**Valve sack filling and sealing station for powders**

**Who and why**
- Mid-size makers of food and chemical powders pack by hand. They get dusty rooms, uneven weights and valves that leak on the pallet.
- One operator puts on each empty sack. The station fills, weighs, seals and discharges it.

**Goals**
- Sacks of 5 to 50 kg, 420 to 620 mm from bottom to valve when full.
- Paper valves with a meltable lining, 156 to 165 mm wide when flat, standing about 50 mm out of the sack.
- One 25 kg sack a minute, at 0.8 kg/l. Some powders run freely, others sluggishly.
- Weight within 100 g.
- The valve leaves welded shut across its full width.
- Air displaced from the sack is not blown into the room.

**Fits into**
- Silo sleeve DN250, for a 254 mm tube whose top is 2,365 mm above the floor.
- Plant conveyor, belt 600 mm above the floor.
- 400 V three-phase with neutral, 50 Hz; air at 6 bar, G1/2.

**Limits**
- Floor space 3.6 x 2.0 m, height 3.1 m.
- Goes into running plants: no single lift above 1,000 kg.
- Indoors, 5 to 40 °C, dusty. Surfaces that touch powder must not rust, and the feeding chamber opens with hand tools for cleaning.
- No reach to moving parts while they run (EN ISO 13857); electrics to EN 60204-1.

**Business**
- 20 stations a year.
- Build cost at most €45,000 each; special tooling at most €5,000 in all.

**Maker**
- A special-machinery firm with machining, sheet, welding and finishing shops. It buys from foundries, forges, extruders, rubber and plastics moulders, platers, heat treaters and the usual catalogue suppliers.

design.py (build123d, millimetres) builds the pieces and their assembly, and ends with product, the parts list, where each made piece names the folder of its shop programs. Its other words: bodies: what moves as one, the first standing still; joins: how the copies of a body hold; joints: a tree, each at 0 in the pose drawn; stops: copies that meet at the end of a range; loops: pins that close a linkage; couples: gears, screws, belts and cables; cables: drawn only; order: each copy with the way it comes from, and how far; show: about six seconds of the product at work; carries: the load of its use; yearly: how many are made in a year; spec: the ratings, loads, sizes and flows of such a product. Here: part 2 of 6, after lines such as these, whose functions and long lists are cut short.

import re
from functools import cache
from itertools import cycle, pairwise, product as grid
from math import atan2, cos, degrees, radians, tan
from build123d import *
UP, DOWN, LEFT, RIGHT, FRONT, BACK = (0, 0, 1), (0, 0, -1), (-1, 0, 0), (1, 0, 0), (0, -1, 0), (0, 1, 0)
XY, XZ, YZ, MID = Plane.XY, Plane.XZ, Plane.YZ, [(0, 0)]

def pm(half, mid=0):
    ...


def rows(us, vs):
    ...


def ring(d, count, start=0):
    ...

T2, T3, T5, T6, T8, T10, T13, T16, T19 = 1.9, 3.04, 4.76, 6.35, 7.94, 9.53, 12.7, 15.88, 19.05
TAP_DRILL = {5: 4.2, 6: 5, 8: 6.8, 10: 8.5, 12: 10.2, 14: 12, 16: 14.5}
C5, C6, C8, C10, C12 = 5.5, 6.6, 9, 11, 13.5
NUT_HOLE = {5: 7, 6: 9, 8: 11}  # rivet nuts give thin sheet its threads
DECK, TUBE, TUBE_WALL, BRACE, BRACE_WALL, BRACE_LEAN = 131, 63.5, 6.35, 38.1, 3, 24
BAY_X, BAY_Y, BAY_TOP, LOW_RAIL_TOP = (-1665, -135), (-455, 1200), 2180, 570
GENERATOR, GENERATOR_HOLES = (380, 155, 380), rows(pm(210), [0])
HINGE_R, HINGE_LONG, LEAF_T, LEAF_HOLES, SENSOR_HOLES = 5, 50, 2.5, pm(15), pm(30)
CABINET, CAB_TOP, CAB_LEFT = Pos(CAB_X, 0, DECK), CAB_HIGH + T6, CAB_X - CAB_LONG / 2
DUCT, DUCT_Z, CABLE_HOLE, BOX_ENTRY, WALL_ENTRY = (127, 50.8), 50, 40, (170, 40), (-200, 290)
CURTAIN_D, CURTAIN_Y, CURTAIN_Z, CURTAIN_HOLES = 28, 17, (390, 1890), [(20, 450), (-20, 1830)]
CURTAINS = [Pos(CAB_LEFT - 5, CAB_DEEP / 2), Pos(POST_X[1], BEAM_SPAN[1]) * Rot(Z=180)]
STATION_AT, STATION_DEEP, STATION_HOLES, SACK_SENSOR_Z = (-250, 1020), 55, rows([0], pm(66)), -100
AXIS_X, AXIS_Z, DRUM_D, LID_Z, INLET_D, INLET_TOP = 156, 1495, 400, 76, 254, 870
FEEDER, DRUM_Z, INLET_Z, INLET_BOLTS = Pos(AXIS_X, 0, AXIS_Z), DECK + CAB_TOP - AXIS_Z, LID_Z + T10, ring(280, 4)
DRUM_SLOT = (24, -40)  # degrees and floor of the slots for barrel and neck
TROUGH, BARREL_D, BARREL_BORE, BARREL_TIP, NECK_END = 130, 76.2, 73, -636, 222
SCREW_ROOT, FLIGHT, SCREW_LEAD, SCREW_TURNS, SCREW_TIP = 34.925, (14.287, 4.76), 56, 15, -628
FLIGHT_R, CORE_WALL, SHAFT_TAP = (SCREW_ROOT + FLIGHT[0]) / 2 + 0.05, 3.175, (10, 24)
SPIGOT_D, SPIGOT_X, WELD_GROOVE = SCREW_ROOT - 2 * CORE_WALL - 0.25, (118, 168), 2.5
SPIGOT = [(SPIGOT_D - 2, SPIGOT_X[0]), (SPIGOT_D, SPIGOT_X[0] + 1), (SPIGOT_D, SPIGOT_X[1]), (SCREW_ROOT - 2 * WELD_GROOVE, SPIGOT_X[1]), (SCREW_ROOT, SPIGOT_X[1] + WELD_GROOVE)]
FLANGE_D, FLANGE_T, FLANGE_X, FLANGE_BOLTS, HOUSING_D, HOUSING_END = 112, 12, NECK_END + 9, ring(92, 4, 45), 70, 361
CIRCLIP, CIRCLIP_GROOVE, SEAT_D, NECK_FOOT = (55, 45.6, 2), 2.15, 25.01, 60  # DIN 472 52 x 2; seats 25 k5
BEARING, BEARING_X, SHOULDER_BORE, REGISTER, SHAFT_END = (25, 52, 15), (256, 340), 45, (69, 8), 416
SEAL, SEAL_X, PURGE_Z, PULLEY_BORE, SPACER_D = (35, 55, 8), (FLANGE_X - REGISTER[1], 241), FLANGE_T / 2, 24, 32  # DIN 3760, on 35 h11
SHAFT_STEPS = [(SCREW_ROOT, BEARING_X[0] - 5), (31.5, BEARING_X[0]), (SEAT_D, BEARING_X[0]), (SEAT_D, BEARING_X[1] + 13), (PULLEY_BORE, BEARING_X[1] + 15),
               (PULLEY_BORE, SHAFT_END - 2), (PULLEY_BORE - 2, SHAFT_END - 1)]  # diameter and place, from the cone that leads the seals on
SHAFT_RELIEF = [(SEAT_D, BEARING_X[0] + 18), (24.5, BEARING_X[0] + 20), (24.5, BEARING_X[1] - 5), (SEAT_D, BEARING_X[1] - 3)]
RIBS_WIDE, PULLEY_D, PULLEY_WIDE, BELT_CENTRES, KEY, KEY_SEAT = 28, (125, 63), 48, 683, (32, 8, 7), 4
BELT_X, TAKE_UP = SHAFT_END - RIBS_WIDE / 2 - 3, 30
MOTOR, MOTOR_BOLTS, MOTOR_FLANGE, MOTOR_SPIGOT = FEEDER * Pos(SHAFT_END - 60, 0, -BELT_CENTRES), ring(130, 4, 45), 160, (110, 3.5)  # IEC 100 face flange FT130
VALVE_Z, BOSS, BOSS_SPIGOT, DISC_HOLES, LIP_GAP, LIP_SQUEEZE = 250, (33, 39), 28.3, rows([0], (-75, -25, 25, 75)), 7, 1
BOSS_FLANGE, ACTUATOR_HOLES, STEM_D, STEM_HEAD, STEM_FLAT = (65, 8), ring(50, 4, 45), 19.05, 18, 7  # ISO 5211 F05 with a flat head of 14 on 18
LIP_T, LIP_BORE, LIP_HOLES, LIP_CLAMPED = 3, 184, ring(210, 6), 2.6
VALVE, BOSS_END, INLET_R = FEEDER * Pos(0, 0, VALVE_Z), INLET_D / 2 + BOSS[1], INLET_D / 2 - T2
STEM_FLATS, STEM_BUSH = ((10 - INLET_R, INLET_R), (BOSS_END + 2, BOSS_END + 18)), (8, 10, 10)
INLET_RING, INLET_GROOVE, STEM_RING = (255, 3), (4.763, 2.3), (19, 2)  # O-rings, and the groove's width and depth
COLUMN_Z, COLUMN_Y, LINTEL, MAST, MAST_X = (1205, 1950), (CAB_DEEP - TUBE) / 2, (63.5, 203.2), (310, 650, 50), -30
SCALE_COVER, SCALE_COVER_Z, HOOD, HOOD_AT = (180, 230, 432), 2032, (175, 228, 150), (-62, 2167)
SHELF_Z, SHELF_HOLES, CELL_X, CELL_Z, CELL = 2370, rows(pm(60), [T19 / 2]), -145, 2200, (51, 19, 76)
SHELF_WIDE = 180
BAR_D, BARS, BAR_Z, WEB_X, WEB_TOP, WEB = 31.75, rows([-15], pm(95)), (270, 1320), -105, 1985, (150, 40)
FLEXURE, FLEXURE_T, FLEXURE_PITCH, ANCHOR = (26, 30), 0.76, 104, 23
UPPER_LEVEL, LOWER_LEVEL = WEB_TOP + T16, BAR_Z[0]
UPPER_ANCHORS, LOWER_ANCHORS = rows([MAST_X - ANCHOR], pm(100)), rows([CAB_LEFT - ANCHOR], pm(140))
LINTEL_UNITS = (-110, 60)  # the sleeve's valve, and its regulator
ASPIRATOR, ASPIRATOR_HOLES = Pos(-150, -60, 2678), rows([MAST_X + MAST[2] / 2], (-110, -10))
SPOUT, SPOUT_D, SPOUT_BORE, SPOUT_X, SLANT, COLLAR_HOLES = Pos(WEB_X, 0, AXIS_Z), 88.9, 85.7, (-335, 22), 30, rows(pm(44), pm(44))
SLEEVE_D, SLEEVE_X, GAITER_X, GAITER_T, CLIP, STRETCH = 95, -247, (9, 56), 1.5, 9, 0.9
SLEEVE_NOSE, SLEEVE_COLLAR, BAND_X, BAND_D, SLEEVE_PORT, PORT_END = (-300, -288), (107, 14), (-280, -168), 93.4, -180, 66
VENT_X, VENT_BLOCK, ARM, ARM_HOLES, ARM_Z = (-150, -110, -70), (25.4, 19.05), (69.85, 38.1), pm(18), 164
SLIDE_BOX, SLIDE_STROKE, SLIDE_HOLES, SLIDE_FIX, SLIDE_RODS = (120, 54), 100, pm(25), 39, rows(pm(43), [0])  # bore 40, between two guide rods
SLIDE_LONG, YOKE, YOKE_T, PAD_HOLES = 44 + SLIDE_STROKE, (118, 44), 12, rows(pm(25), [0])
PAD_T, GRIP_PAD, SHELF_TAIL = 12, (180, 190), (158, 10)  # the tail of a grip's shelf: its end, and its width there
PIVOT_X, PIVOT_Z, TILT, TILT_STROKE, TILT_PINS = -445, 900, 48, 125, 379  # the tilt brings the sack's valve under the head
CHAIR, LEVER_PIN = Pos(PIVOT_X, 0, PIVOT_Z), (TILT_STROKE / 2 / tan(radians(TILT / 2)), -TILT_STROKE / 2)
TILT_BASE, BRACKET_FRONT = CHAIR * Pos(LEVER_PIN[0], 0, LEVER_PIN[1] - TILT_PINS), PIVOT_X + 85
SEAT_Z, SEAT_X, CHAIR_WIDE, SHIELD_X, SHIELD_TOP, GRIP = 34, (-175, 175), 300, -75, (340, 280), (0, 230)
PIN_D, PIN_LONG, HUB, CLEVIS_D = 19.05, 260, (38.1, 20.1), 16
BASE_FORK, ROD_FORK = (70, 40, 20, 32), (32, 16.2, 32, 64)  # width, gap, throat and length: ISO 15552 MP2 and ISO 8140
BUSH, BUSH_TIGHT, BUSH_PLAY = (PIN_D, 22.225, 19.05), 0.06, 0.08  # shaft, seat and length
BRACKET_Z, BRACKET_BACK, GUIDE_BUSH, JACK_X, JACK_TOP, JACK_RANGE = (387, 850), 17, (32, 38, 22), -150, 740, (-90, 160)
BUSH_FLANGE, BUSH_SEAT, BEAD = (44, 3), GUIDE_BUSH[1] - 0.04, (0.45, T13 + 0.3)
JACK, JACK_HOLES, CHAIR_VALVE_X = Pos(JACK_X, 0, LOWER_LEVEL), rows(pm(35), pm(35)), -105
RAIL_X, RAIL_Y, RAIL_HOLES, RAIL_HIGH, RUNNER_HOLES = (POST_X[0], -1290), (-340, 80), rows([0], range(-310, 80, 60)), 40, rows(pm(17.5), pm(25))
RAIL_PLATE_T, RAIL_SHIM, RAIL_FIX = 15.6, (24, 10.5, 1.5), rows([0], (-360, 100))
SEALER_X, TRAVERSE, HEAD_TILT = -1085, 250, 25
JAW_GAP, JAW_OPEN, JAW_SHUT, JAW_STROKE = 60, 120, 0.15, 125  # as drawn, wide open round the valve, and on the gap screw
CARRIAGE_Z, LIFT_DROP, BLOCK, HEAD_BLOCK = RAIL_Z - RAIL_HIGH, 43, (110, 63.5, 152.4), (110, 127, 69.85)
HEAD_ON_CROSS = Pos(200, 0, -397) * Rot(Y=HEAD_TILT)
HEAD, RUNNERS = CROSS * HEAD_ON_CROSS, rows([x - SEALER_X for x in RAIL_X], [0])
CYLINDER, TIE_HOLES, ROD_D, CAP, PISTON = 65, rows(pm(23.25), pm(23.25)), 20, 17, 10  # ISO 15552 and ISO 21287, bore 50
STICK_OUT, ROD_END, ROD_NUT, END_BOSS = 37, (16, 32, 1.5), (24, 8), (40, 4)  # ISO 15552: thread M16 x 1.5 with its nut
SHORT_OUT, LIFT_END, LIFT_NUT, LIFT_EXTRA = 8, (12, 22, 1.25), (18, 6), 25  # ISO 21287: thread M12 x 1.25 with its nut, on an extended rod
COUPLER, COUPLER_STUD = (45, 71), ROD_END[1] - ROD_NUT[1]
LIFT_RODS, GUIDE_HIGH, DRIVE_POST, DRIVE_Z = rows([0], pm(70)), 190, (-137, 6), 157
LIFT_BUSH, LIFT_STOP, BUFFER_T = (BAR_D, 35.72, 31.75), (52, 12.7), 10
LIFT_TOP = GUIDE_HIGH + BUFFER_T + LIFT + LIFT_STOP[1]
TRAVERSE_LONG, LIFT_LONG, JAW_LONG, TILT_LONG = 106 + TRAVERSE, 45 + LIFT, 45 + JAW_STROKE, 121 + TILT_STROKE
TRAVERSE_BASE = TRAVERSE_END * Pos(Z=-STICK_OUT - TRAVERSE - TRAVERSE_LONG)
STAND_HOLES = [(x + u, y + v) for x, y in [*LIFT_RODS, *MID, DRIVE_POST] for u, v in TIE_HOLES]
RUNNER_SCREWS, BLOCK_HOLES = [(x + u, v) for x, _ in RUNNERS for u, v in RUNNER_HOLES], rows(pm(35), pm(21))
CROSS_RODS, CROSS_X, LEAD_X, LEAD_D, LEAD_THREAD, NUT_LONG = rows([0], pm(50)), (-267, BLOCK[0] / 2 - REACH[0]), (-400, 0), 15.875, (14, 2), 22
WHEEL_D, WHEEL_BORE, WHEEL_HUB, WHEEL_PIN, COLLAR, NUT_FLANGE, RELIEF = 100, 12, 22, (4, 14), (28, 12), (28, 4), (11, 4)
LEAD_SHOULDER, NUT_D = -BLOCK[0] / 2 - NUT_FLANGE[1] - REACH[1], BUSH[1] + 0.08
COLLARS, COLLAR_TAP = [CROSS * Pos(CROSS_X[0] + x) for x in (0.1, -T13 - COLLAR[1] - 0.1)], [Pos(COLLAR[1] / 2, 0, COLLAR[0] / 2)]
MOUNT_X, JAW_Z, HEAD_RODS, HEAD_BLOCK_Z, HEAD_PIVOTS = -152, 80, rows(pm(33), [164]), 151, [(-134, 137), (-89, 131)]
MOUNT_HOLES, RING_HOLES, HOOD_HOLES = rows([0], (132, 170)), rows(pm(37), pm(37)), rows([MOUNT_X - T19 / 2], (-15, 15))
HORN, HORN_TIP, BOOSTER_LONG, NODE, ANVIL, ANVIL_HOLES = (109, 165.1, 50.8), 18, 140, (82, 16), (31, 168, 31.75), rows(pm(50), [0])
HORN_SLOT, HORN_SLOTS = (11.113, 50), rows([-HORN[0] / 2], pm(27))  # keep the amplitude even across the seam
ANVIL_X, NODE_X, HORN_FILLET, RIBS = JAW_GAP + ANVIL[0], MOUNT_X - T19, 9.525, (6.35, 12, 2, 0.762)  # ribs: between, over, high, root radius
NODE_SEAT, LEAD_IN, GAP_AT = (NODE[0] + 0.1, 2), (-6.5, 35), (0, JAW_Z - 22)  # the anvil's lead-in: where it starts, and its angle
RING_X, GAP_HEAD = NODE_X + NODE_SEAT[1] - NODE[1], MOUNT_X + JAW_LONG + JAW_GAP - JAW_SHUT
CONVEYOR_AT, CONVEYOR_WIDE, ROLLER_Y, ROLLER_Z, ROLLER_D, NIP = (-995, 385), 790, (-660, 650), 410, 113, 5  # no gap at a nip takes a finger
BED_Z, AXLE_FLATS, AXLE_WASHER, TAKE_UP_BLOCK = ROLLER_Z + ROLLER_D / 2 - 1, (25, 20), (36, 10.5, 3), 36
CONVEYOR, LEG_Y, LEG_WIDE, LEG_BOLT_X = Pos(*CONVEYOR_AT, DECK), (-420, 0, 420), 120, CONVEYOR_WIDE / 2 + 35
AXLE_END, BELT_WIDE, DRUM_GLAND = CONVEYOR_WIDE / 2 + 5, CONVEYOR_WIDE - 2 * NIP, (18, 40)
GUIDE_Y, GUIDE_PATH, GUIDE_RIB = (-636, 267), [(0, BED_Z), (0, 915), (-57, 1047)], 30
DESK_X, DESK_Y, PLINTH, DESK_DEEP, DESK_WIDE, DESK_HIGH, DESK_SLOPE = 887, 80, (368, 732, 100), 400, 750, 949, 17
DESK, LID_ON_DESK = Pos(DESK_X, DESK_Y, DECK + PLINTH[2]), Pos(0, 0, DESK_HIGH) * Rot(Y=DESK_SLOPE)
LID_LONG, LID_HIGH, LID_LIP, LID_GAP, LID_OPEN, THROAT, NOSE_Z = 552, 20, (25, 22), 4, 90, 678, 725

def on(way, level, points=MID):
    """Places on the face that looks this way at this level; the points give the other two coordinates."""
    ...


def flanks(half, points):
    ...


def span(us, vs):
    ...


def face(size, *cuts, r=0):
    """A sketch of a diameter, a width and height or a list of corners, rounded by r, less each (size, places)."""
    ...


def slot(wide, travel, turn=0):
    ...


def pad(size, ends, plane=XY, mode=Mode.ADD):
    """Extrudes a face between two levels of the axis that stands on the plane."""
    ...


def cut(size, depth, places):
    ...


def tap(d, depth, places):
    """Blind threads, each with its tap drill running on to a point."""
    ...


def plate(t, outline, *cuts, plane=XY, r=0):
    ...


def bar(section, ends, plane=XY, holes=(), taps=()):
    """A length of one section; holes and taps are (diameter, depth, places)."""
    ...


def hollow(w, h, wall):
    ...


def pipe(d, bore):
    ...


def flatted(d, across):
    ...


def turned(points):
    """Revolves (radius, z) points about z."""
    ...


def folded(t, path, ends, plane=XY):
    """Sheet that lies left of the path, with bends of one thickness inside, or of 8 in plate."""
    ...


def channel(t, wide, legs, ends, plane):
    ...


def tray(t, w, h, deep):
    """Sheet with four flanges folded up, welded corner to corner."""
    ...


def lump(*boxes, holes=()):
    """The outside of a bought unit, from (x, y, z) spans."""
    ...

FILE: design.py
# ---- Feeder

def make_drum():
    with BuildPart() as p:
        pad(pipe(DRUM_D, DRUM_D - 2 * T3), (DRUM_Z, LID_Z))
        for x in pm(DRUM_D):
            pad([(0, 0), *rows([x], pm(x * tan(radians(DRUM_SLOT[0] / 2))))], (DRUM_SLOT[1], LID_Z), mode=Mode.SUBTRACT)
    return p.part

def make_drum_plate():
    return folded(T2, [(-75, -186.2), (-75, -207), (75, -207), (75, -186.2)], (DRUM_Z + 6, 52))


def make_drum_lid():
    return plate(T10, DRUM_D, (240, MID), (8, INLET_BOLTS))


def make_o_ring(bore, cord):
    return Torus((bore + cord) / 2, cord / 2)


def make_trough():
    r = BARREL_BORE / 2
    with BuildPart() as p:
        with BuildSketch(YZ):
            with BuildLine():
                FilletPolyline((-LID_Z - r * 2**0.5, LID_Z), (0, -r * 2**0.5), (LID_Z + r * 2**0.5, LID_Z), radius=r)
                offset(amount=T2, side=Side.RIGHT)
            make_face()
        extrude(amount=TROUGH, both=True)
    return p.part


def make_trough_end():  # its hole pilots the barrel or the neck
    return plate(T3, [(-25, -48), (25, -48), (135, 62), (135, LID_Z), (-135, LID_Z), (-135, 62)], (BARREL_D + 0.3, MID), plane=YZ)


def make_barrel():  # it ends beyond the spout, so that the powder falls clear of the vent gap
    return bar(pipe(BARREL_D, BARREL_BORE), (BARREL_TIP, -TROUGH), YZ)


def make_neck():
    return bar(pipe(BARREL_D, BARREL_BORE), (TROUGH, NECK_END), YZ)


def neck_outline():
    with BuildSketch() as s:
        Circle(FLANGE_D / 2 + 2)
        add(face(span(pm(NECK_FOOT / 2), (DRUM_Z, 0))))  # its foot takes the belt's pull
    return s.sketch


def make_neck_flange():  # faced and bored after welding, true to the barrel
    return plate(FLANGE_X - NECK_END, neck_outline(), (REGISTER[0], MID), (6, FLANGE_BOLTS))


def make_feed_screw():  # a right-handed flight, stitch-welded along core and shaft, which are then straightened to 0.3
    helix = Edge.make_helix(SCREW_LEAD, SCREW_LEAD, FLIGHT_R)
    turn = Solid.sweep((Plane(helix @ 0, RIGHT, BACK) * face(FLIGHT)).face(), helix, is_frenet=True)
    with BuildPart() as p:
        add([Pos(Z=k * SCREW_LEAD) * turn for k in range(SCREW_TURNS)])
    return p.part


def make_screw_core():  # one light tube, so that the overhung screw runs at about half its whirling speed
    return bar(pipe(SCREW_ROOT, SCREW_ROOT - 2 * CORE_WALL), (SCREW_TIP + T3, SPIGOT_X[1]), YZ)


def make_screw_cap():
    return plate(T3, SCREW_ROOT - 1, plane=YZ)


def keyway(d, x):  # DIN 6885
    cut(slot(KEY[1], KEY[0] - KEY[1]), KEY_SEAT, on(UP, d / 2, [(x, 0)]))


def make_drive_shaft():  # of ground bar; the core is welded through its whole wall in the groove behind the spigot
    steps = [(0, SPIGOT_X[0]), *SPIGOT, *SHAFT_STEPS[:3], *SHAFT_RELIEF, *SHAFT_STEPS[3:], (0, SHAFT_END - 1)]
    with BuildPart() as p:
        add(YZ.location * turned([(d / 2, x) for d, x in steps]))
        keyway(PULLEY_BORE, SHAFT_END - PULLEY_WIDE / 2)
        tap(*SHAFT_TAP, on(RIGHT, SHAFT_END - 1))
    return p.part


def make_bearing_housing():  # seats for two sealed 6205 bearings and two lip seals, with a port for purge air between the seals
    long, seat, bore, (spigot, deep) = HOUSING_END - FLANGE_X, BEARING_X[1] + BEARING[2] - FLANGE_X, BEARING[1] / 2, REGISTER
    r, gland, floor = spigot / 2 - 0.03, SEAL[1] / 2, SEAL_X[1] + SEAL[2] - FLANGE_X
    with BuildPart() as p:
        add(turned([(gland + 0.5, -deep), (r - 1, -deep), (r, 1 - deep), (r, 0), (FLANGE_D / 2, 0), (FLANGE_D / 2, FLANGE_T), (HOUSING_D / 2, FLANGE_T),
                    (HOUSING_D / 2, long - 1), (HOUSING_D / 2 - 1, long), (SHOULDER_BORE / 2, long), (SHOULDER_BORE / 2, seat), (bore, seat),
                    (bore, floor), (gland, floor), (gland, 1.5 - deep)]))
        cut(C6, FLANGE_T, on(UP, FLANGE_T, FLANGE_BOLTS))
        cut(CIRCLIP[0], CIRCLIP_GROOVE, on(UP, BEARING_X[0] - FLANGE_X))
        for d, depth in ((5, 7), (TAP_DRILL[5], FLANGE_D / 2)):
            cut(d, depth, on(RIGHT, FLANGE_D / 2, [(0, PURGE_Z)]))
    return p.part


def make_purge_fitting():
    return turned([(1, -5), (2.5, -5), (2.5, 0), (5, 0), (5, 18), (2, 18), (2, 6), (1, 6)])


def make_bearing_spacer():
    return plate(BEARING_X[1] - BEARING_X[0] - BEARING[2], pipe(BEARING[1] - 0.2, SHOULDER_BORE))


def make_inner_spacer():  # as long as the outer one, so that no fitting force passes through the balls
    return plate(BEARING_X[1] - BEARING_X[0] - BEARING[2], pipe(SPACER_D, BEARING[0] + 0.2))


def make_pulley_spacer():
    return plate(SHAFT_END - PULLEY_WIDE - BEARING_X[1] - BEARING[2], pipe(SPACER_D, PULLEY_BORE + 0.2))


def make_bearing_ring(inner):
    return plate(BEARING[2], pipe(33.6, BEARING[0]) if inner else pipe(BEARING[1], 33.7))


def make_shaft_seal():  # both lips face the powder, so that the purge air lifts the first
    return plate(SEAL[2], pipe(SEAL[1] + 0.3, SEAL[0] - 0.7))


def make_circlip():
    return plate(CIRCLIP[2], pipe(*CIRCLIP[:2]), ((12, 20), [(CIRCLIP[0] / 2 - 3, 0)]))


def make_key():  # DIN 6885 A
    return plate(KEY[2], slot(KEY[1], KEY[0] - KEY[1]))


def make_pulley(d, bore):  # ribs left off
    with BuildPart() as p:
        pad(bore + 24, (-PULLEY_WIDE, 0), YZ)
        pad(d + 6, (2 * (BELT_X - SHAFT_END), 0), YZ)
        pad(pipe(d + 8, d), pm(RIBS_WIDE / 2 + 1, BELT_X - SHAFT_END), YZ, Mode.SUBTRACT)
        for shape in (bore, span(pm(KEY[1] / 2), (0, bore / 2 + 3.3))):
            pad(shape, (-PULLEY_WIDE, 0), YZ, Mode.SUBTRACT)
        cut(6, 14, on(FRONT, -bore / 2 - 12, [(7 - PULLEY_WIDE, 0)]))
    return p.part


def make_drive_belt():
    lean = (PULLEY_D[0] - PULLEY_D[1]) / 2 / BELT_CENTRES
    with BuildPart() as p:
        with BuildSketch(YZ):
            for grow, mode in ((3.5, Mode.ADD), (0, Mode.SUBTRACT)):
                wheels = [(d / 2 + grow, z) for d, z in zip(PULLEY_D, (0, -BELT_CENTRES))]
                a, b, c, d = [(side * r * (1 - lean**2) ** 0.5, z - r * lean) for r, z in wheels for side in pm(1)]
                with BuildLine():
                    ThreePointArc(a, (0, wheels[0][0]), b)
                    ThreePointArc(c, (0, -BELT_CENTRES - wheels[1][0]), d)
                    Line(a, c)
                    Line(b, d)
                make_face(mode=mode)
        extrude(amount=RIBS_WIDE / 2, both=True)
    return p.part


def make_motor():
    with BuildPart() as p:
        pad(MOTOR_FLANGE, (-25, 0), YZ)
        pad(pipe(MOTOR_SPIGOT[0], 90), (0, MOTOR_SPIGOT[1]), YZ)
        pad(195, (-320, -25), YZ)
        pad(span((-160, -50), pm(55)), (-150, -80), XZ)
        cut(28.1, 60, on(RIGHT, 0))
        tap(8, 16, on(RIGHT, 0, MOTOR_BOLTS))
    return p.part


def make_motor_shaft():
    with BuildPart() as p:
        pad(28, pm(60), YZ)
        keyway(28, 60 - PULLEY_WIDE / 2)
    return p.part


def make_inlet_tube():  # takes a DN250 sleeve; the holes for the valve's boss and pin are drilled in line
    holes = [(BOSS_SPIGOT + 0.2, 5, on(BACK, INLET_D / 2, [(0, VALVE_Z)])), (STEM_BUSH[0], 5, on(FRONT, -INLET_D / 2, [(0, VALVE_Z)]))]
    return bar(pipe(INLET_D, INLET_D - 2 * T2), (INLET_Z + T8, INLET_TOP), holes=holes)


def make_inlet_flange():  # the O-ring's groove
    d, (wide, deep) = INLET_RING[0], INLET_GROOVE
    return bar(face(300, (2 * INLET_R, MID), (C8, INLET_BOLTS)), (0, T8), holes=[(pipe(d + 2 * wide, d), deep, on(DOWN, 0))])


def make_valve_boss():
    with BuildPart() as p:
        pad(BOSS[0], (0, BOSS[1]))
        pad(BOSS_SPIGOT, (-T2, 0))
        pad(face(BOSS_FLANGE[0], (C6, ACTUATOR_HOLES)), (BOSS[1] - BOSS_FLANGE[1], BOSS[1]))
        Hole(BUSH[1] / 2)
    return p.part


def make_valve_stem():  # flats carry the disc and the actuator's hub; its tip turns on a pin
    with BuildPart() as p:
        pad(STEM_D, (STEM_FLATS[0][0], STEM_FLATS[1][0]), XZ)
        pad(STEM_HEAD, STEM_FLATS[1], XZ)
        for ys in STEM_FLATS:
            pad(span(pm(STEM_D), ys), (STEM_FLAT, STEM_D), mode=Mode.SUBTRACT)
        pad(span(pm(STEM_D), STEM_FLATS[1]), (-STEM_D, -STEM_FLAT), mode=Mode.SUBTRACT)
        cut(6, STEM_D, on(UP, STEM_FLAT, DISC_HOLES))
        cut(STEM_BUSH[1], STEM_BUSH[2] + 2, on(FRONT, STEM_FLATS[0][0]))
    return p.part


def make_valve_disc():
    return plate(T3, 2 * (INLET_R - LIP_GAP), (C6, DISC_HOLES), (5, LIP_HOLES))


def make_valve_lip():
    return plate(LIP_T, 2 * (INLET_R + LIP_SQUEEZE), (LIP_BORE, MID), (C5, LIP_HOLES))


def make_lip_ring():  # clamps the lip, which is renewed from the tube's lower end
    return plate(T3, 2 * (INLET_R - LIP_GAP), (LIP_BORE, MID), (C5, LIP_HOLES))


def make_valve_actuator():
    return lump((pm(36), pm(84), (0, 88)), holes=[(26.2, 40, on(DOWN, 0)), (6, 10, on(DOWN, 0, ACTUATOR_HOLES))])


def make_actuator_hub():
    return bar(26, (2, 40), holes=[(flatted(STEM_HEAD + 0.1, 2 * STEM_FLAT + 0.1), 18, on(DOWN, 2))])


# ---- Column and scale

def make_column_post():
    with BuildPart() as p:
        pad(hollow(TUBE, TUBE, TUBE_WALL), (0, COLUMN_Z[1] - COLUMN_Z[0] - T3))
        split(bisect_by=Plane((0, 0, TUBE / 2), z_dir=(1, 0, 1)))
        x, z = CURTAIN_HOLES[1]
        cut(5, TUBE_WALL, on(BACK, TUBE / 2, [(CURTAINS[0].position.X + x - CAB_LEFT + TUBE / 2, z - COLUMN_Z[0])]))
    return p.part

def make_lintel():
    return bar(hollow(*LINTEL, TUBE_WALL), pm(COLUMN_Y - TUBE / 2), XZ, [(5, TUBE_WALL, on(DOWN, -LINTEL[1] / 2, [(0, y + v) for y, v in rows(LINTEL_UNITS, SENSOR_HOLES)]))])


def mast_outline():
    wide, high, _ = MAST
    with BuildSketch() as s:
        add(face(span(pm(wide / 2), (0, high))))
        fillet(s.vertices().sort_by_distance((wide, high))[0], 60)
        fillet(s.vertices().sort_by_distance((-wide, high))[0], 2 * T3)
    return s.sketch


def make_mast_plate():
    return plate(T6, mast_outline(), plane=YZ)


def make_mast_face():  # the cell's shelf passes through it to the other plate
    return plate(T6, mast_outline(), ((SHELF_WIDE + 0.3, T19 + 0.3), [(0, SHELF_Z + T19 / 2 - COLUMN_Z[1])]), plane=YZ)


def make_mast_rim():
    with BuildPart() as p:
        pad(mast_outline(), (T6, MAST[2] - T6), YZ)
        offset(amount=-T3, openings=[*p.faces().filter_by(Axis.X), p.faces().sort_by(Axis.Z)[0]])
        cut(NUT_HOLE[5], T3, on(UP, MAST[1], [(x - MAST_X, y) for x, y in ASPIRATOR_HOLES]))
    return p.part


def make_cell_shelf():
    long = SCALE_COVER[0] - T2
    return bar(face(span((-long, MAST[2] - T6), pm(SHELF_WIDE / 2)), (C12, [(CELL_X - MAST_X, 0)])), (0, T19), taps=[(5, 12, on(LEFT, -long, SHELF_HOLES))])

def make_scale_cover():
    long, wide, high = SCALE_COVER
    with BuildPart() as p:
        add(folded(T2, [(0, wide / 2), (-long, wide / 2), (-long, -wide / 2), (0, -wide / 2)], (0, high - T2)))
        cut(C6, T2, on(LEFT, -long, [(y, SHELF_Z - SCALE_COVER_Z + z) for y, z in SHELF_HOLES]))
        cut(CABLE_HOLE, T2, on(FRONT, -wide / 2, [(CELL_X - MAST_X, HOOD_AT[1] - SCALE_COVER_Z)]))
    return p.part


def make_scale_roof():
    return plate(T2, span((-SCALE_COVER[0], 0), pm(SCALE_COVER[1] / 2)), r=2 * T2)


def make_transmitter_hood():
    with BuildPart() as p:
        add(tray(T3, HOOD[1], HOOD[0], HOOD[2]))
        cut(C5, T3, on(UP, T3, rows(SENSOR_HOLES, [0])))
        cut(CABLE_HOLE, T3, on(BACK, HOOD[0] / 2, [(0, HOOD_AT[0] - CELL_X)]))
    return p.part


def make_transmitter():
    return lump((pm(22), pm(60), (0, 45)), (pm(38), pm(20), (0, 9)), holes=[(5, 9, on(DOWN, 0, rows(SENSOR_HOLES, [0])))])


def make_anchor_lug():
    return plate(T16, span((-FLEXURE[0] / 2, ANCHOR), pm(FLEXURE[1] / 2)), (8, MID))


def make_flexure():
    return plate(FLEXURE_T, span((-FLEXURE_PITCH - FLEXURE[0] / 2, FLEXURE[0] / 2), pm(FLEXURE[1] / 2)), (C8, rows((0, -FLEXURE_PITCH), [0])), r=2)


def make_clamp_block():
    return plate(T6, FLEXURE, (C8, MID), r=2)


def yoke(anchors, xs, wide, *cuts):
    """A plate with an ear under the free end of each flexure."""
    x, y = anchors[1][0] - FLEXURE_PITCH, anchors[1][1]
    with BuildSketch() as s:
        add(face(span(xs, pm(wide / 2))))
        add(face(span(pm(FLEXURE[0] / 2, x), pm(y + FLEXURE[1] / 2))))
        fillet(s.vertices(), 4)
    return plate(T16, s.sketch, (8, rows([x], pm(y))), *cuts)


def make_top_yoke():
    return yoke(UPPER_ANCHORS, (CELL_X - 10, WEB_X + WEB[1] + 6), WEB[0] + 10, (12, [(CELL_X, 0)]))


def make_bottom_yoke():
    return yoke(LOWER_ANCHORS, (JACK_X - 52, BRACKET_BACK), 232, (C12, BARS), (8, [(JACK_X + u, v) for u, v in JACK_HOLES]))


def make_middle_yoke():
    return plate(T16, [(WEB_X - 8, -82), (-45, -116), (BRACKET_BACK, -116), (BRACKET_BACK, 116), (-45, 116), (WEB_X - 8, 82)], (C12, BARS), r=6)


def make_weighed_plate():  # channel section
    with BuildPart() as p:
        add(folded(T6, [(WEB[1], WEB[0] / 2), (0, WEB[0] / 2), (0, -WEB[0] / 2), (WEB[1], -WEB[0] / 2)], (BAR_Z[1] + T16 - AXIS_Z, WEB_TOP - AXIS_Z)))
        for d, points in ((SPOUT_D + 1.45, MID), (6, COLLAR_HOLES), (C8, rows(ARM_HOLES, [ARM_Z])), (5, [(0, SACK_SENSOR_Z + z) for z in SENSOR_HOLES])):
            cut(d, T6, on(LEFT, 0, points))
    return p.part


def shaft(d, long, thread):
    return bar(d, (0, long), taps=[(thread, 2 * thread + 2, on(DOWN, 0) + on(UP, long))])


def make_guide_bar():
    return shaft(BAR_D, BAR_Z[1] - BAR_Z[0], 12)


def make_load_cell():
    w, t, h = CELL
    return bar(face((w, h), ((w, 5), [(12, 17), (-12, -17)]), (16, MID)), pm(t / 2), XZ, [(12, 19, on(UP, h / 2) + on(DOWN, -h / 2))])


def make_aspirator():
    x, z = ASPIRATOR_HOLES[0][0] - ASPIRATOR.position.X, COLUMN_Z[1] + MAST[1] - ASPIRATOR.position.Z
    with BuildPart() as p:
        pad(face(span((-105, 66), (0, 70)), r=10), pm(30), XZ)
        pad(Pos(0, 45) * face(68), (-160, -105), YZ)
        cut(face((135, 40), r=6), 2, flanks(30, [(-20, 35)]))
        add(lump(((50, x - 12), pm(20), (0, 25)), ((x - 20, x - 12), pm(20), (z, 25)), (pm(20, x), pm(60), (z, z + LEAF_T))))
        cut(C5, LEAF_T, on(DOWN, z, [(x, y - ASPIRATOR.position.Y) for _, y in ASPIRATOR_HOLES]))
    return p.part


def make_filter_head():
    with BuildPart() as p:
        add(turned([(0, 0), (18, 0), (18, -16), (42, -20), (50, -35), (50, -80), (0, -80)]))
        cut(10, 60, on(UP, -20, ring(104, 12)))
    return p.part


def make_filter_bowl():
    return turned([(0, -80), (45, -80), (43, -190), (32, -204), (0, -204)])


# ---- Spout and sack clamp

def make_spout():
    with BuildPart() as p:
        pad(pipe(SPOUT_D, SPOUT_BORE), (SPOUT_X[0] - SPOUT_D, SPOUT_X[1]), YZ)
        split(bisect_by=Plane(Pos(SPOUT_X[0]) * Rot(Y=90 - SLANT)))  # slanted tip
        cut(9, 5, on(UP, SPOUT_D / 2, rows(VENT_X, [0])))
    return p.part


def make_spout_collar():
    return plate(T5, (112, 112), (SPOUT_D + 0.25, MID), (C6, COLLAR_HOLES), plane=YZ, r=10)


def make_vent_block():
    return bar(VENT_BLOCK, (VENT_X[0] - 12, VENT_X[-1] + 12), YZ, [(10, VENT_BLOCK[1], on(UP, VENT_BLOCK[1] / 2, rows(VENT_X, [0])))])


def make_vent_elbow():
    with BuildPart() as p:
        add(turned([(0, -8), (5, -8), (5, 0), (11, 0), (11, 10), (9, 12), (9, 44), (0, 44)]))
        pad(Pos(0, 33) * face(16), (0, 24), XZ)
    return p.part


def sleeve_channel():  # leads the air from the stem to the part that swells
    return bar(face(slot(4, 24)).moved(Pos(SLEEVE_PORT - 12)), (-SPOUT_D / 2 - 0.8, 0), XZ)


def make_sleeve():  # a cone leads the valve on over a sunken band, and a collar stops it ahead of the air stem
    bore, r, band, collar = (SPOUT_D - STRETCH) / 2, SLEEVE_D / 2, BAND_D / 2, SLEEVE_COLLAR[0] / 2
    (tip, cone), (a, b), (c, d), end = SLEEVE_NOSE, pm(CLIP / 2 + 0.5, BAND_X[0]), pm(SLEEVE_COLLAR[1] / 2, SLEEVE_PORT), BAND_X[1] + CLIP / 2 + 0.5
    with BuildPart() as p:
        add(YZ.location * turned([(bore, tip), (bore + 0.9, tip), (r, cone), (r, a), (band, a), (band, b), (r, b), (r, c), (collar, c), (collar, d), (band, d), (band, end), (bore, end)]))
        pad(Pos(SLEEVE_PORT) * face(12), (-PORT_END, -r), XZ)
        cut(3.5, PORT_END, on(FRONT, -PORT_END, [(SLEEVE_PORT, 0)]))
        add(sleeve_channel(), mode=Mode.SUBTRACT)
    return p.part


def make_sleeve_clip():
    return bar(pipe(SLEEVE_D, BAND_D), pm(CLIP / 2), YZ)


def make_hose_barb():  # its barbs left off
    with BuildPart() as p:
        pad(4.5, (0, 11), XZ)
        pad(8, (-9, 0), XZ)
        pad(Pos(-5) * face(4.5), (0, 15), YZ)
    return p.part


def make_gaiter():
    inside = [(SPOUT_D / 2, GAITER_X[0]), (SPOUT_D / 2, SPOUT_X[1] + 2), (BARREL_D / 2, GAITER_X[1] - 14), (BARREL_D / 2, GAITER_X[1])]
    return turned([(r - STRETCH / 2, z) for r, z in inside] + [(r + GAITER_T, z) for r, z in inside[::-1]])


def make_hose_clip(d):
    with BuildPart() as p:
        pad(pipe(d + 1.6, d), pm(CLIP / 2), YZ)
        pad(span(pm(10), (d / 2 + 0.3, d / 2 + 8)), pm(CLIP / 2), YZ)
    return p.part


def make_clamp_arm():
    end = SLEEVE_X + SLIDE_BOX[1] / 2
    return bar(ARM, (end, 0), YZ, taps=[(8, 16, on(RIGHT, 0, rows(ARM_HOLES, [0]))), (6, 14, on(LEFT, end, rows(SLIDE_HOLES, [0])))])


def make_guided_cylinder():
    holes = [(16.1, CAP, on(UP, 0)), (40.2, SLIDE_STROKE + PISTON, on(UP, -CAP)), (C6, SLIDE_BOX[1], on(FRONT, -SLIDE_BOX[1] / 2, rows(SLIDE_HOLES, [-SLIDE_FIX])))]
    return bar(face(SLIDE_BOX, (20.1, SLIDE_RODS), r=2), (-SLIDE_LONG, 0), holes=holes)


def make_guided_rod():
    with BuildPart() as p:
        pad(face(YOKE, (6, PAD_HOLES), r=4), (2, 2 + YOKE_T))
        for at in SLIDE_RODS:
            pad(Pos(at) * face(20), (-SLIDE_LONG, 2))
        add(Pos(Z=2) * make_piston_rod(2 + SLIDE_STROKE, 16, tapped=False))
    return p.part


def make_clamp_pad():
    return plate(PAD_T, (60, YOKE[1]), r=4)


# ---- Chair

def make_bracket_cheek():
    low, high = BRACKET_Z
    outline = [(BRACKET_BACK, low), (BRACKET_BACK, high), (PIVOT_X + 90, high), (PIVOT_X + 20, PIVOT_Z + 24), (PIVOT_X - 24, PIVOT_Z + 24), (PIVOT_X - 24, high), (BRACKET_FRONT - 5, low)]
    window = [(-145, low + 40), (-20, low + 40), (-20, high - 55), (-108, high - 55), (-145, high - 120)]
    return plate(T6, outline, (face(window, r=10), MID), (C10, [(PIVOT_X, PIVOT_Z)]), plane=XZ, r=8)


def bracket_plate(front, *cuts):
    return plate(T13, span((front, BRACKET_BACK), pm(PIN_LONG / 2)), (GUIDE_BUSH[1], BARS), *cuts)


def make_bracket_deck():
    return bracket_plate(JACK_X - 50, (C10, [(JACK_X, 0)]), (5, rows([CHAIR_VALVE_X], SENSOR_HOLES)))


def make_bracket_floor():
    return bracket_plate(BRACKET_FRONT, (140, [(JACK_X, 0)]))


def make_guide_bush():
    (bore, _, long), (d, t), r = GUIDE_BUSH, BUSH_FLANGE, BUSH_SEAT / 2
    return turned([(bore / 2, t), (d / 2, t), (d / 2, 0), (r, 0), (r, -BEAD[1]), (r + BEAD[0], -BEAD[1]), (r + BEAD[0], 6 - long), (r - 0.5, -long), (bore / 2, -long)])


def make_tilt_lug():  # fills the cylinder's rear clevis
    return bar((38.1, 38.1), (BRACKET_Z[0] + T13 - TILT_BASE.position.Z, 16), holes=[(CLEVIS_D, 38.1, on(FRONT, -38.1 / 2))])


def make_jack():
    high = JACK_TOP - LOWER_LEVEL
    with BuildPart() as p:
        pad(face((90, 90), (C8, JACK_HOLES), r=8), (0, 8))
        pad(60, (8, 215))
        pad(110, (215, 365))
        pad(face((100, 100), r=20), (365, high))
        cut(30.1, CAP, on(UP, high))
        cut(40.2, JACK_RANGE[1] - JACK_RANGE[0] + PISTON, on(UP, high - CAP))
    return p.part


def make_jack_rod():
    return make_piston_rod(BRACKET_Z[1] - T13 - JACK_TOP + JACK_RANGE[1], 30)


def make_pivot_pin():
    return shaft(PIN_D, PIN_LONG, 10)


def make_plain_bush(size=BUSH):
    shaft_d, seat, long = size
    return bar(pipe(seat + BUSH_TIGHT, shaft_d + BUSH_PLAY), (-long, 0))


def make_chair_hub():
    return bar(pipe(*HUB), pm(PIN_LONG / 2 - 1), XZ, [(BUSH[1], BUSH[2] + 1, flanks(PIN_LONG / 2 - 1, MID))])


def make_chair_lever():
    x, z = LEVER_PIN
    outline = [(-150, SEAT_Z), (-150, SEAT_Z - 14), (-15, -32), (x - 8, z - 16), (x + 10, z - 16), (x + 20, z - 6), (x + 20, z + 30), (x, SEAT_Z)]
    return plate(T16, outline, (HUB[0] + 0.3, MID), (CLEVIS_D, [LEVER_PIN]), plane=XZ)


def make_chair_seat():
    return plate(T6, span(SEAT_X, pm(CHAIR_WIDE / 2)), r=2 * T5)


def make_chair_shield():  # its back is lower, to clear the open jaw
    half, (high, low) = CHAIR_WIDE / 2, SHIELD_TOP
    with BuildPart() as p:
        add(folded(T6, [(SHIELD_X, -half), (SEAT_X[1], -half), (SEAT_X[1], half), (SHIELD_X, half)], (SEAT_Z + T6, high)))
        pad([(90, high), (150, low), (SEAT_X[1], low), (SEAT_X[1], high)], pm(half), XZ, Mode.SUBTRACT)
        cut(face((YOKE[0] + 4, YOKE[1] + 4), r=4), CHAIR_WIDE, on(FRONT, -half, [GRIP]))
    return p.part


def make_grip_shelf():  # its tail is a rib that takes the grip's push to the shield's back
    half, wall, out, (end, wide) = SLIDE_BOX[0] / 2, 6, -SLIDE_FIX - 25, SHELF_TAIL
    return plate(T10, [(-half, wall), (-half, out), (half, out), (end, wall - wide), (end, wall)], (6, rows(SLIDE_HOLES, [-SLIDE_FIX])), plane=XZ)


def make_grip_pad():
    return plate(T6, GRIP_PAD, (C6, PAD_HOLES), r=20)


def make_grip_facing():
    return plate(PAD_T, GRIP_PAD, (16, PAD_HOLES), r=20)


def fork(way, wide, gap, throat, long):
    """A clevis round the origin, whose root lies this way along z."""
    pad(face(span(pm(16), sorted((-16 * way, long * way))), (CLEVIS_D, MID), r=5), pm(wide / 2), XZ)
    pad(span(pm(17), sorted((-17 * way, throat * way))), pm(gap / 2), XZ, Mode.SUBTRACT)


def make_tilt_cylinder():
    with BuildPart() as p:
        fork(1, *BASE_FORK)
        add(Pos(Z=BASE_FORK[3] + TILT_LONG) * make_cylinder(TILT_LONG, TILT_STROKE, 75))
    return p.part


def make_tilt_rod():
    with BuildPart() as p:
        fork(-1, *ROD_FORK)
        add(Pos(Z=-ROD_FORK[3]) * make_piston_rod(STICK_OUT + TILT_STROKE, tapped=False))
    return p.part


def make_clevis_pin(wide):
    r, z = CLEVIS_D / 2 - 0.04, wide / 2
    return turned([(0, -z - 4.5), (12.5, -z - 4.5), (12.5, -z), (r, -z), (r, z + 0.2), (6, z + 0.2), (6, z + 1.55), (r, z + 1.55), (r, z + 5), (0, z + 5)])


def make_e_clip():  # DIN 6799
    return plate(1.3, 23, (12, MID), ((12, 10), [(8, 0)]))


# ---- Sealer

def make_cylinder(long, stroke, side=CYLINDER, tapped=()):
    return bar(face((side, side), r=6), (-long, 0), holes=[(ROD_D + 0.1, CAP, on(UP, 0)), (40.2, stroke + PISTON, on(UP, -CAP)), *[(8, 16, [p]) for p in tapped]])


def make_piston_rod(reach, d=ROD_D, tapped=True):
    """reach: how far the rod's end, at z = 0, stands out at full stroke."""
    with BuildPart() as p:
        pad(d, (-reach - CAP, 0))
        pad(40, (-reach - CAP - PISTON, -reach - CAP))
        if tapped:
            cut(10, 20, on(UP, 0))
    return p.part


def make_threaded_rod(reach, end):
    """A piston rod whose thread stands on its shoulder, at z = 0."""
    with BuildPart() as p:
        add(make_piston_rod(reach, tapped=False))
        pad(end[0], (0, end[1]))
    return p.part


def make_rod_nut(size, end):  # ISO 8675
    return plate(size[1], ring(size[0] / cos(radians(30)), 6), (end[0], MID))


def make_traverse_cylinder():
    with BuildPart() as p:
        add(make_cylinder(TRAVERSE_LONG, TRAVERSE, tapped=on(DOWN, -TRAVERSE_LONG, TIE_HOLES)))
        pad(END_BOSS[0], (-TRAVERSE_LONG - END_BOSS[1], -TRAVERSE_LONG))
    return p.part


def make_rod_coupler():  # it floats by 1 and 4 degrees, so that the carriage puts no side load on the rod; its inside
    (d, long), r = COUPLER, ROD_END[0] / 2
    return turned([(0, COUPLER_STUD), (r, COUPLER_STUD), (r, 0), (d / 2, 0), (d / 2, -long / 2), (15, -long / 2), (15, -long), (r, -long), (r, ROD_END[1] - long), (0, ROD_END[1] - long)])


def make_rail_plate():  # ground flat and drilled in one jig, it keeps both rails true; peeled shims take up the frame's twist
    outline = span((RAIL_X[0] - 25, RAIL_X[1] + 25), (RAIL_FIX[0][1] - 18, RAIL_FIX[1][1] + 18))
    return plate(RAIL_PLATE_T, outline, *[(d, rows(RAIL_X, [y for _, y in holes])) for d, holes in ((6, RAIL_HOLES), (C10, RAIL_FIX))], r=8)


def rail_section(play=0):
    return face(span(pm(11.5 + play), (-22 - play, 0)), ((6, 5 - 2 * play), rows(pm(11.5 + play), [-12])))


def make_rail():
    holes = on(DOWN, -22, RAIL_HOLES)
    return bar(rail_section(), RAIL_Y, XZ, [(C6, 22, holes), (11, 9, holes)])


def make_runner():
    return bar(face(span(pm(24), (-RAIL_HIGH, -5.5)), (rail_section(0.03), MID)), pm(52), XZ, [(6, 8, on(DOWN, -RAIL_HIGH, RUNNER_HOLES))])


def make_carriage_plate():
    left = RUNNERS[0][0] - 30
    return plate(T16, [(left, -55), (-180, -120), (45, -120), (45, 120), (-180, 120), (left, 55)],
                 (C6, RUNNER_SCREWS), (C8, STAND_HOLES), (BAR_D + 2.25, LIFT_RODS), (ROD_D + 4, MID), r=8)


def make_drive_post():
    socket = on(BACK, TUBE / 2, [(0, DRIVE_Z)])
    return bar((TUBE, TUBE), (0, DRIVE_Z + 20), holes=[(ROD_END[0], COUPLER_STUD + 3, socket), (TAP_DRILL[ROD_END[0]], TUBE, socket)], taps=[(8, 16, on(DOWN, 0, TIE_HOLES))])


def make_cylinder_bracket():
    x, z = RAIL_X[1] - TRAVERSE_BASE.position.X, BAY_TOP - TRAVERSE_BASE.position.Z
    return plate(T10, [(x - 22, z), (38, z), (38, 38), (x - 22, 38)], (C8, TIE_HOLES), (END_BOSS[0] + 0.5, MID), r=3)


def make_lift_guide():
    return bar(face((TUBE, TUBE), (LIFT_BUSH[1], MID)), (0, GUIDE_HIGH), taps=[(8, 16, on(DOWN, 0, TIE_HOLES))])

def make_lift_stop():  # a slit collar on each rod sets how far the head comes down; its screw left off
    return plate(LIFT_STOP[1], pipe(LIFT_STOP[0], BAR_D), ((2, BAR_D), [(0, BAR_D / 2)]))


def make_lift_buffer():
    return plate(BUFFER_T, pipe(LIFT_STOP[0], LIFT_BUSH[1] + 1))


def make_lift_rod():
    return shaft(BAR_D, LIFT_DROP + LIFT_TOP, 12)


def make_rod_cap():
    with BuildPart() as p:
        pad(50, (0, T10))
        with Locations(*on(UP, T10)):
            CounterSinkHole(C12 / 2, 13.5, T10, 90)
    return p.part


def make_lift_plate():
    return plate(T13, (BLOCK[0] - 10, 190), (C12, LIFT_RODS), (LIFT_END[0], MID), (C8, BLOCK_HOLES), r=10)

def make_slide_block():
    long, wide, high = BLOCK
    with BuildPart() as p:
        Box(long, wide, high)
        cut(BUSH[1], long, on(LEFT, -long / 2, CROSS_RODS + MID))
        tap(8, 16, on(UP, high / 2, BLOCK_HOLES))
    return p.part


def make_lead_nut():
    r, (d, t) = NUT_D / 2, NUT_FLANGE
    return turned([(LEAD_THREAD[0] / 2, 0), (d / 2, 0), (d / 2, t), (r, t), (r, NUT_LONG - 1), (r - 0.5, NUT_LONG), (LEAD_THREAD[0] / 2, NUT_LONG)])


def make_cross_rod():
    return shaft(PIN_D, CROSS_X[1] - CROSS_X[0], 10)


def make_end_plate():
    return plate(T13, (50, 148), (C10, CROSS_RODS), (16, MID), plane=YZ, r=6)


def make_lead_screw():
    with BuildPart() as p:
        pad(WHEEL_BORE - 0.04, (LEAD_X[0], LEAD_X[0] + WHEEL_HUB), YZ)
        pad(LEAD_D, (LEAD_X[0] + WHEEL_HUB, LEAD_SHOULDER), YZ)
        pad(RELIEF[0], (LEAD_SHOULDER, LEAD_SHOULDER + RELIEF[1]), YZ)
        pad(LEAD_THREAD[0], (LEAD_SHOULDER + RELIEF[1], LEAD_X[1]), YZ)
        chamfer([e for k in (0, -1) for e in p.faces().sort_by(Axis.X)[k].edges()], 1)
        cut(WHEEL_PIN[0], WHEEL_BORE, on(UP, WHEEL_BORE / 2, [(LEAD_X[0] + WHEEL_PIN[1], 0)]))
    return p.part


def make_shaft_collar():
    return bar(pipe(COLLAR[0], LEAD_D + 0.05), (0, COLLAR[1]), YZ, [(6, COLLAR[0] / 2, COLLAR_TAP)])


def make_handwheel():
    r = WHEEL_D / 2 - 7
    with BuildPart() as p:
        with Locations(Rot(Y=90)):
            Torus(r, 7)
        pad(26, (-4, WHEEL_HUB), YZ)
        for a in (30, 150, 270):
            pad(Rot(Z=a) * face(span((0, r), pm(5))), pm(3), YZ)
        pad(Pos(0, -r) * face(12), (-48, 0), YZ)
        cut(WHEEL_BORE, WHEEL_HUB + 4, on(RIGHT, WHEEL_HUB))
        cut(WHEEL_PIN[0], 26, on(UP, 13, [(WHEEL_PIN[1], 0)]))
    return p.part


def make_wheel_pin():  # 0.5 larger before it is driven in; its slit left off
    return bar(WHEEL_PIN[0] + 0.04, pm(12))


def make_hanger_plate():
    return plate(T13, span(pm(HEAD_BLOCK[1] / 2), (-115, 76)), (C10, CROSS_RODS), (5, rows([30], SENSOR_HOLES)), plane=YZ)


def make_hanger_cheek():
    x = CROSS_X[1]
    pivots = [(q.X, q.Z) for q in [(HEAD_ON_CROSS * Pos(u, 0, v)).position for u, v in HEAD_PIVOTS]]
    outline = [(x, 76), (x, -115), (x - 20, -135), (x - 20, -235), (x + 40, -268), (x + 110, -268), (x + 110, -118), (x + 85, -112), (x + 18, 76)]
    return plate(T6, outline, (C8, pivots), plane=XZ, r=4)


def make_hanger_shelf():
    return plate(T6, span((CROSS_X[1], CROSS_X[1] + 110), pm(HEAD_BLOCK[1] / 2)))


def make_solenoid_valve(wide=36, high=40):
    return lump((pm(wide / 2), pm(38), (0, LEAF_T)), (pm(wide / 2), pm(24), (0, high)), holes=[(C5, LEAF_T, on(UP, LEAF_T, rows([0], SENSOR_HOLES)))])


def make_head_block():
    long, wide, high = HEAD_BLOCK
    with BuildPart() as p:
        pad(span((MOUNT_X, MOUNT_X + long), pm(wide / 2)), pm(high / 2, HEAD_BLOCK_Z))
        cut(BUSH[1], long, on(LEFT, MOUNT_X, HEAD_RODS))
        tap(8, 16, on(LEFT, MOUNT_X, MOUNT_HOLES) + flanks(wide / 2, HEAD_PIVOTS))
    return p.part


def make_stack_plate():  # a recess centres the booster's ring
    half = HEAD_BLOCK[1] / 2 - 1
    holes = [(70, MID), (22, HEAD_RODS), (C8, MOUNT_HOLES + [(y, JAW_Z + z) for y, z in TIE_HOLES]), (6, RING_HOLES)]
    return bar(face(span(pm(half), (-55, HEAD_BLOCK_Z + HEAD_BLOCK[2] / 2)), *holes, r=3), (NODE_X, MOUNT_X), YZ,
               [(*NODE_SEAT, on(LEFT, NODE_X))], [(5, 12, flanks(half, HOOD_HOLES))])


def make_node_clamp():
    return plate(T10, (96, 96), (70, MID), (C6, RING_HOLES), plane=YZ, r=8)


def make_stack_cover():
    half = HEAD_BLOCK[1] / 2 - 1 + T2
    with BuildPart() as p:
        add(folded(T2, [(half, -28), (half, 68), (-half, 68), (-half, -68)], (-489, MOUNT_X), YZ))
        pad(span((NODE_X - 60, MOUNT_X), (40, 70)), pm(half), XZ, Mode.SUBTRACT)
        cut(C6, T2, flanks(half, HOOD_HOLES))
    return p.part


def make_converter():
    """Converter and booster, with the horn's stud."""
    end = -HORN[0] - BOOSTER_LONG
    with BuildPart() as p:
        for d, ends in ((12, (-HORN[0], 15 - HORN[0])), (48, (end, -HORN[0])), (NODE[0], (RING_X, RING_X + NODE[1])), (66, (end - 140, end))):
            pad(d, ends, YZ)
    return p.part


def make_horn():  # stepped at its node; with its slots, this length is half a wave at 20 kHz in this titanium
    long, wide, thick = HORN
    with BuildPart() as p:
        pad(face(span((-long, 0), pm(thick / 2)), (face((long, thick), r=HORN_FILLET), rows([0], pm((thick + HORN_TIP) / 2)))), pm(wide / 2), XZ)
        cut(slot(*HORN_SLOT), thick, on(UP, thick / 2, HORN_SLOTS))
        tap(12, 18, on(LEFT, -long))
    return p.part


def make_anvil():  # two ribs press the seam, and a slope under them leads the valve in
    (thick, wide, high), (between, over, deep, root), (z, angle) = ANVIL, RIBS, LEAD_IN
    section = face(span((0, thick), pm(high / 2)), (face((2 * deep, between), r=root), MID), (face((2 * deep, high), r=root), rows([0], pm((high + over) / 2))))
    with BuildPart() as p:
        add(bar(section, pm(wide / 2), XZ, taps=[(8, 12, on(RIGHT, thick, ANVIL_HOLES))]))
        split(bisect_by=Plane(Pos(Z=z) * Rot(Y=angle)))
    return p.part


def make_jaw_rod():
    return shaft(PIN_D, JAW_OPEN + ANVIL[0] - MOUNT_X + 2, 10)


def make_anvil_plate():
    return plate(T16, span(pm(80), (-22, 192)), (C8, ANVIL_HOLES), (C10, [*HEAD_RODS, (0, JAW_Z)]), (8, [GAP_AT]), plane=YZ, r=6)


def make_generator():
    w, deep, h = GENERATOR
    return lump((pm(w / 2), (-deep, 0), pm(h / 2, -15)), (pm(w / 2 + 35), (-4, 0), pm(25)), (pm(9, 160), pm(9, -125), (-h / 2 - 70, -h / 2)),
                holes=[(C6, 4, on(BACK, 0, GENERATOR_HOLES))])


# ---- Conveyor

def make_conveyor_side():  # it covers the lower run of the belt; forks hold the axles' flats, the drum's at their root
    end, root = ROLLER_Y[1] + 95, ROLLER_Y[1] - AXLE_FLATS[0] / 2
    with BuildPart() as p:
        pad(face(span(pm(end), (ROLLER_Z - 85, BED_Z)), r=5), (0, T6), YZ)
        for y in LEG_Y:
            add(folded(T6, [(0, BED_Z), (0, 0), (60, 0)], pm(LEG_WIDE / 2, y), XZ))
        cut(C12, T6, on(UP, T6, rows([LEG_BOLT_X - CONVEYOR_WIDE / 2], LEG_Y)))
        cut((2 * (end - root), AXLE_FLATS[1] + 0.5), T6, on(LEFT, 0, rows(pm(end), [ROLLER_Z])))
    return p.part


def make_conveyor_bed():
    return channel(T5, 2 * ROLLER_Y[1] - ROLLER_D - 2 * (NIP - 1), 60, pm(CONVEYOR_WIDE / 2), YZ)


def make_leg_tie():
    return bar(hollow(BRACE, BRACE, BRACE_WALL), pm(CONVEYOR_WIDE / 2), YZ, [(4, BRACE_WALL, on(DOWN, -BRACE / 2))])


def make_roller():  # its crown left off
    return bar(pipe(ROLLER_D, 25.1), pm(BELT_WIDE / 2), YZ)


def make_roller_axle(driven=False):  # the drum motor's lead leaves through a gland at one end
    with BuildPart() as p:
        pad(32, pm(CONVEYOR_WIDE / 2), YZ)
        pad(pipe(33, AXLE_FLATS[0]), pm(BELT_WIDE / 2 + 0.1), YZ, Mode.SUBTRACT)
        pad(flatted(*AXLE_FLATS), (-AXLE_END, AXLE_END + 15 * driven), YZ)
        cut(10, 26, on(LEFT, -AXLE_END) + on(RIGHT, AXLE_END) * (not driven))
        if driven:
            pad(DRUM_GLAND[0], (AXLE_END, AXLE_END + DRUM_GLAND[1]), YZ)
    return p.part


def make_take_up_block():  # a screw pushes it along the fork, to tension and track the belt
    return plate(T19, (TAKE_UP_BLOCK, TAKE_UP_BLOCK), (C10, MID), r=3)


def make_conveyor_belt():
    long = ROLLER_Y[1] - ROLLER_Y[0]
    return bar(face(slot(ROLLER_D + 6, long), (slot(ROLLER_D, long), MID)), pm(BELT_WIDE / 2), YZ)


def make_sack_guide():
    return folded(T5, GUIDE_PATH, GUIDE_Y, XZ)


def make_guide_rib():
    return plate(T5, GUIDE_PATH + [(x - GUIDE_RIB, z) for x, z in GUIDE_PATH[::-1]], plane=XZ)


def make_guide_post():  # runs down a leg, and takes the falling sack's blow
    return bar(hollow(TUBE, BRACE, BRACE_WALL), (15, GUIDE_PATH[1][1] - 15))


# ---- Control desk

def under_lid(x, z):
    p = (LID_ON_DESK * Pos(x, 0, z)).position
    return p.X, p.Z


def desk_nose():
    x, z = under_lid(LID_LONG, -LID_LIP[1])
    return [(DESK_DEEP, 0), (DESK_DEEP, THROAT), (x, NOSE_Z), (x, z)]


def make_desk_side():
    step = LID_LONG - LID_LIP[0] - LID_GAP
    return plate(T2, [(0, 0), *desk_nose(), under_lid(step, -LID_LIP[1]), under_lid(step, -LID_GAP), (0, DESK_HIGH - LID_GAP)], plane=XZ)
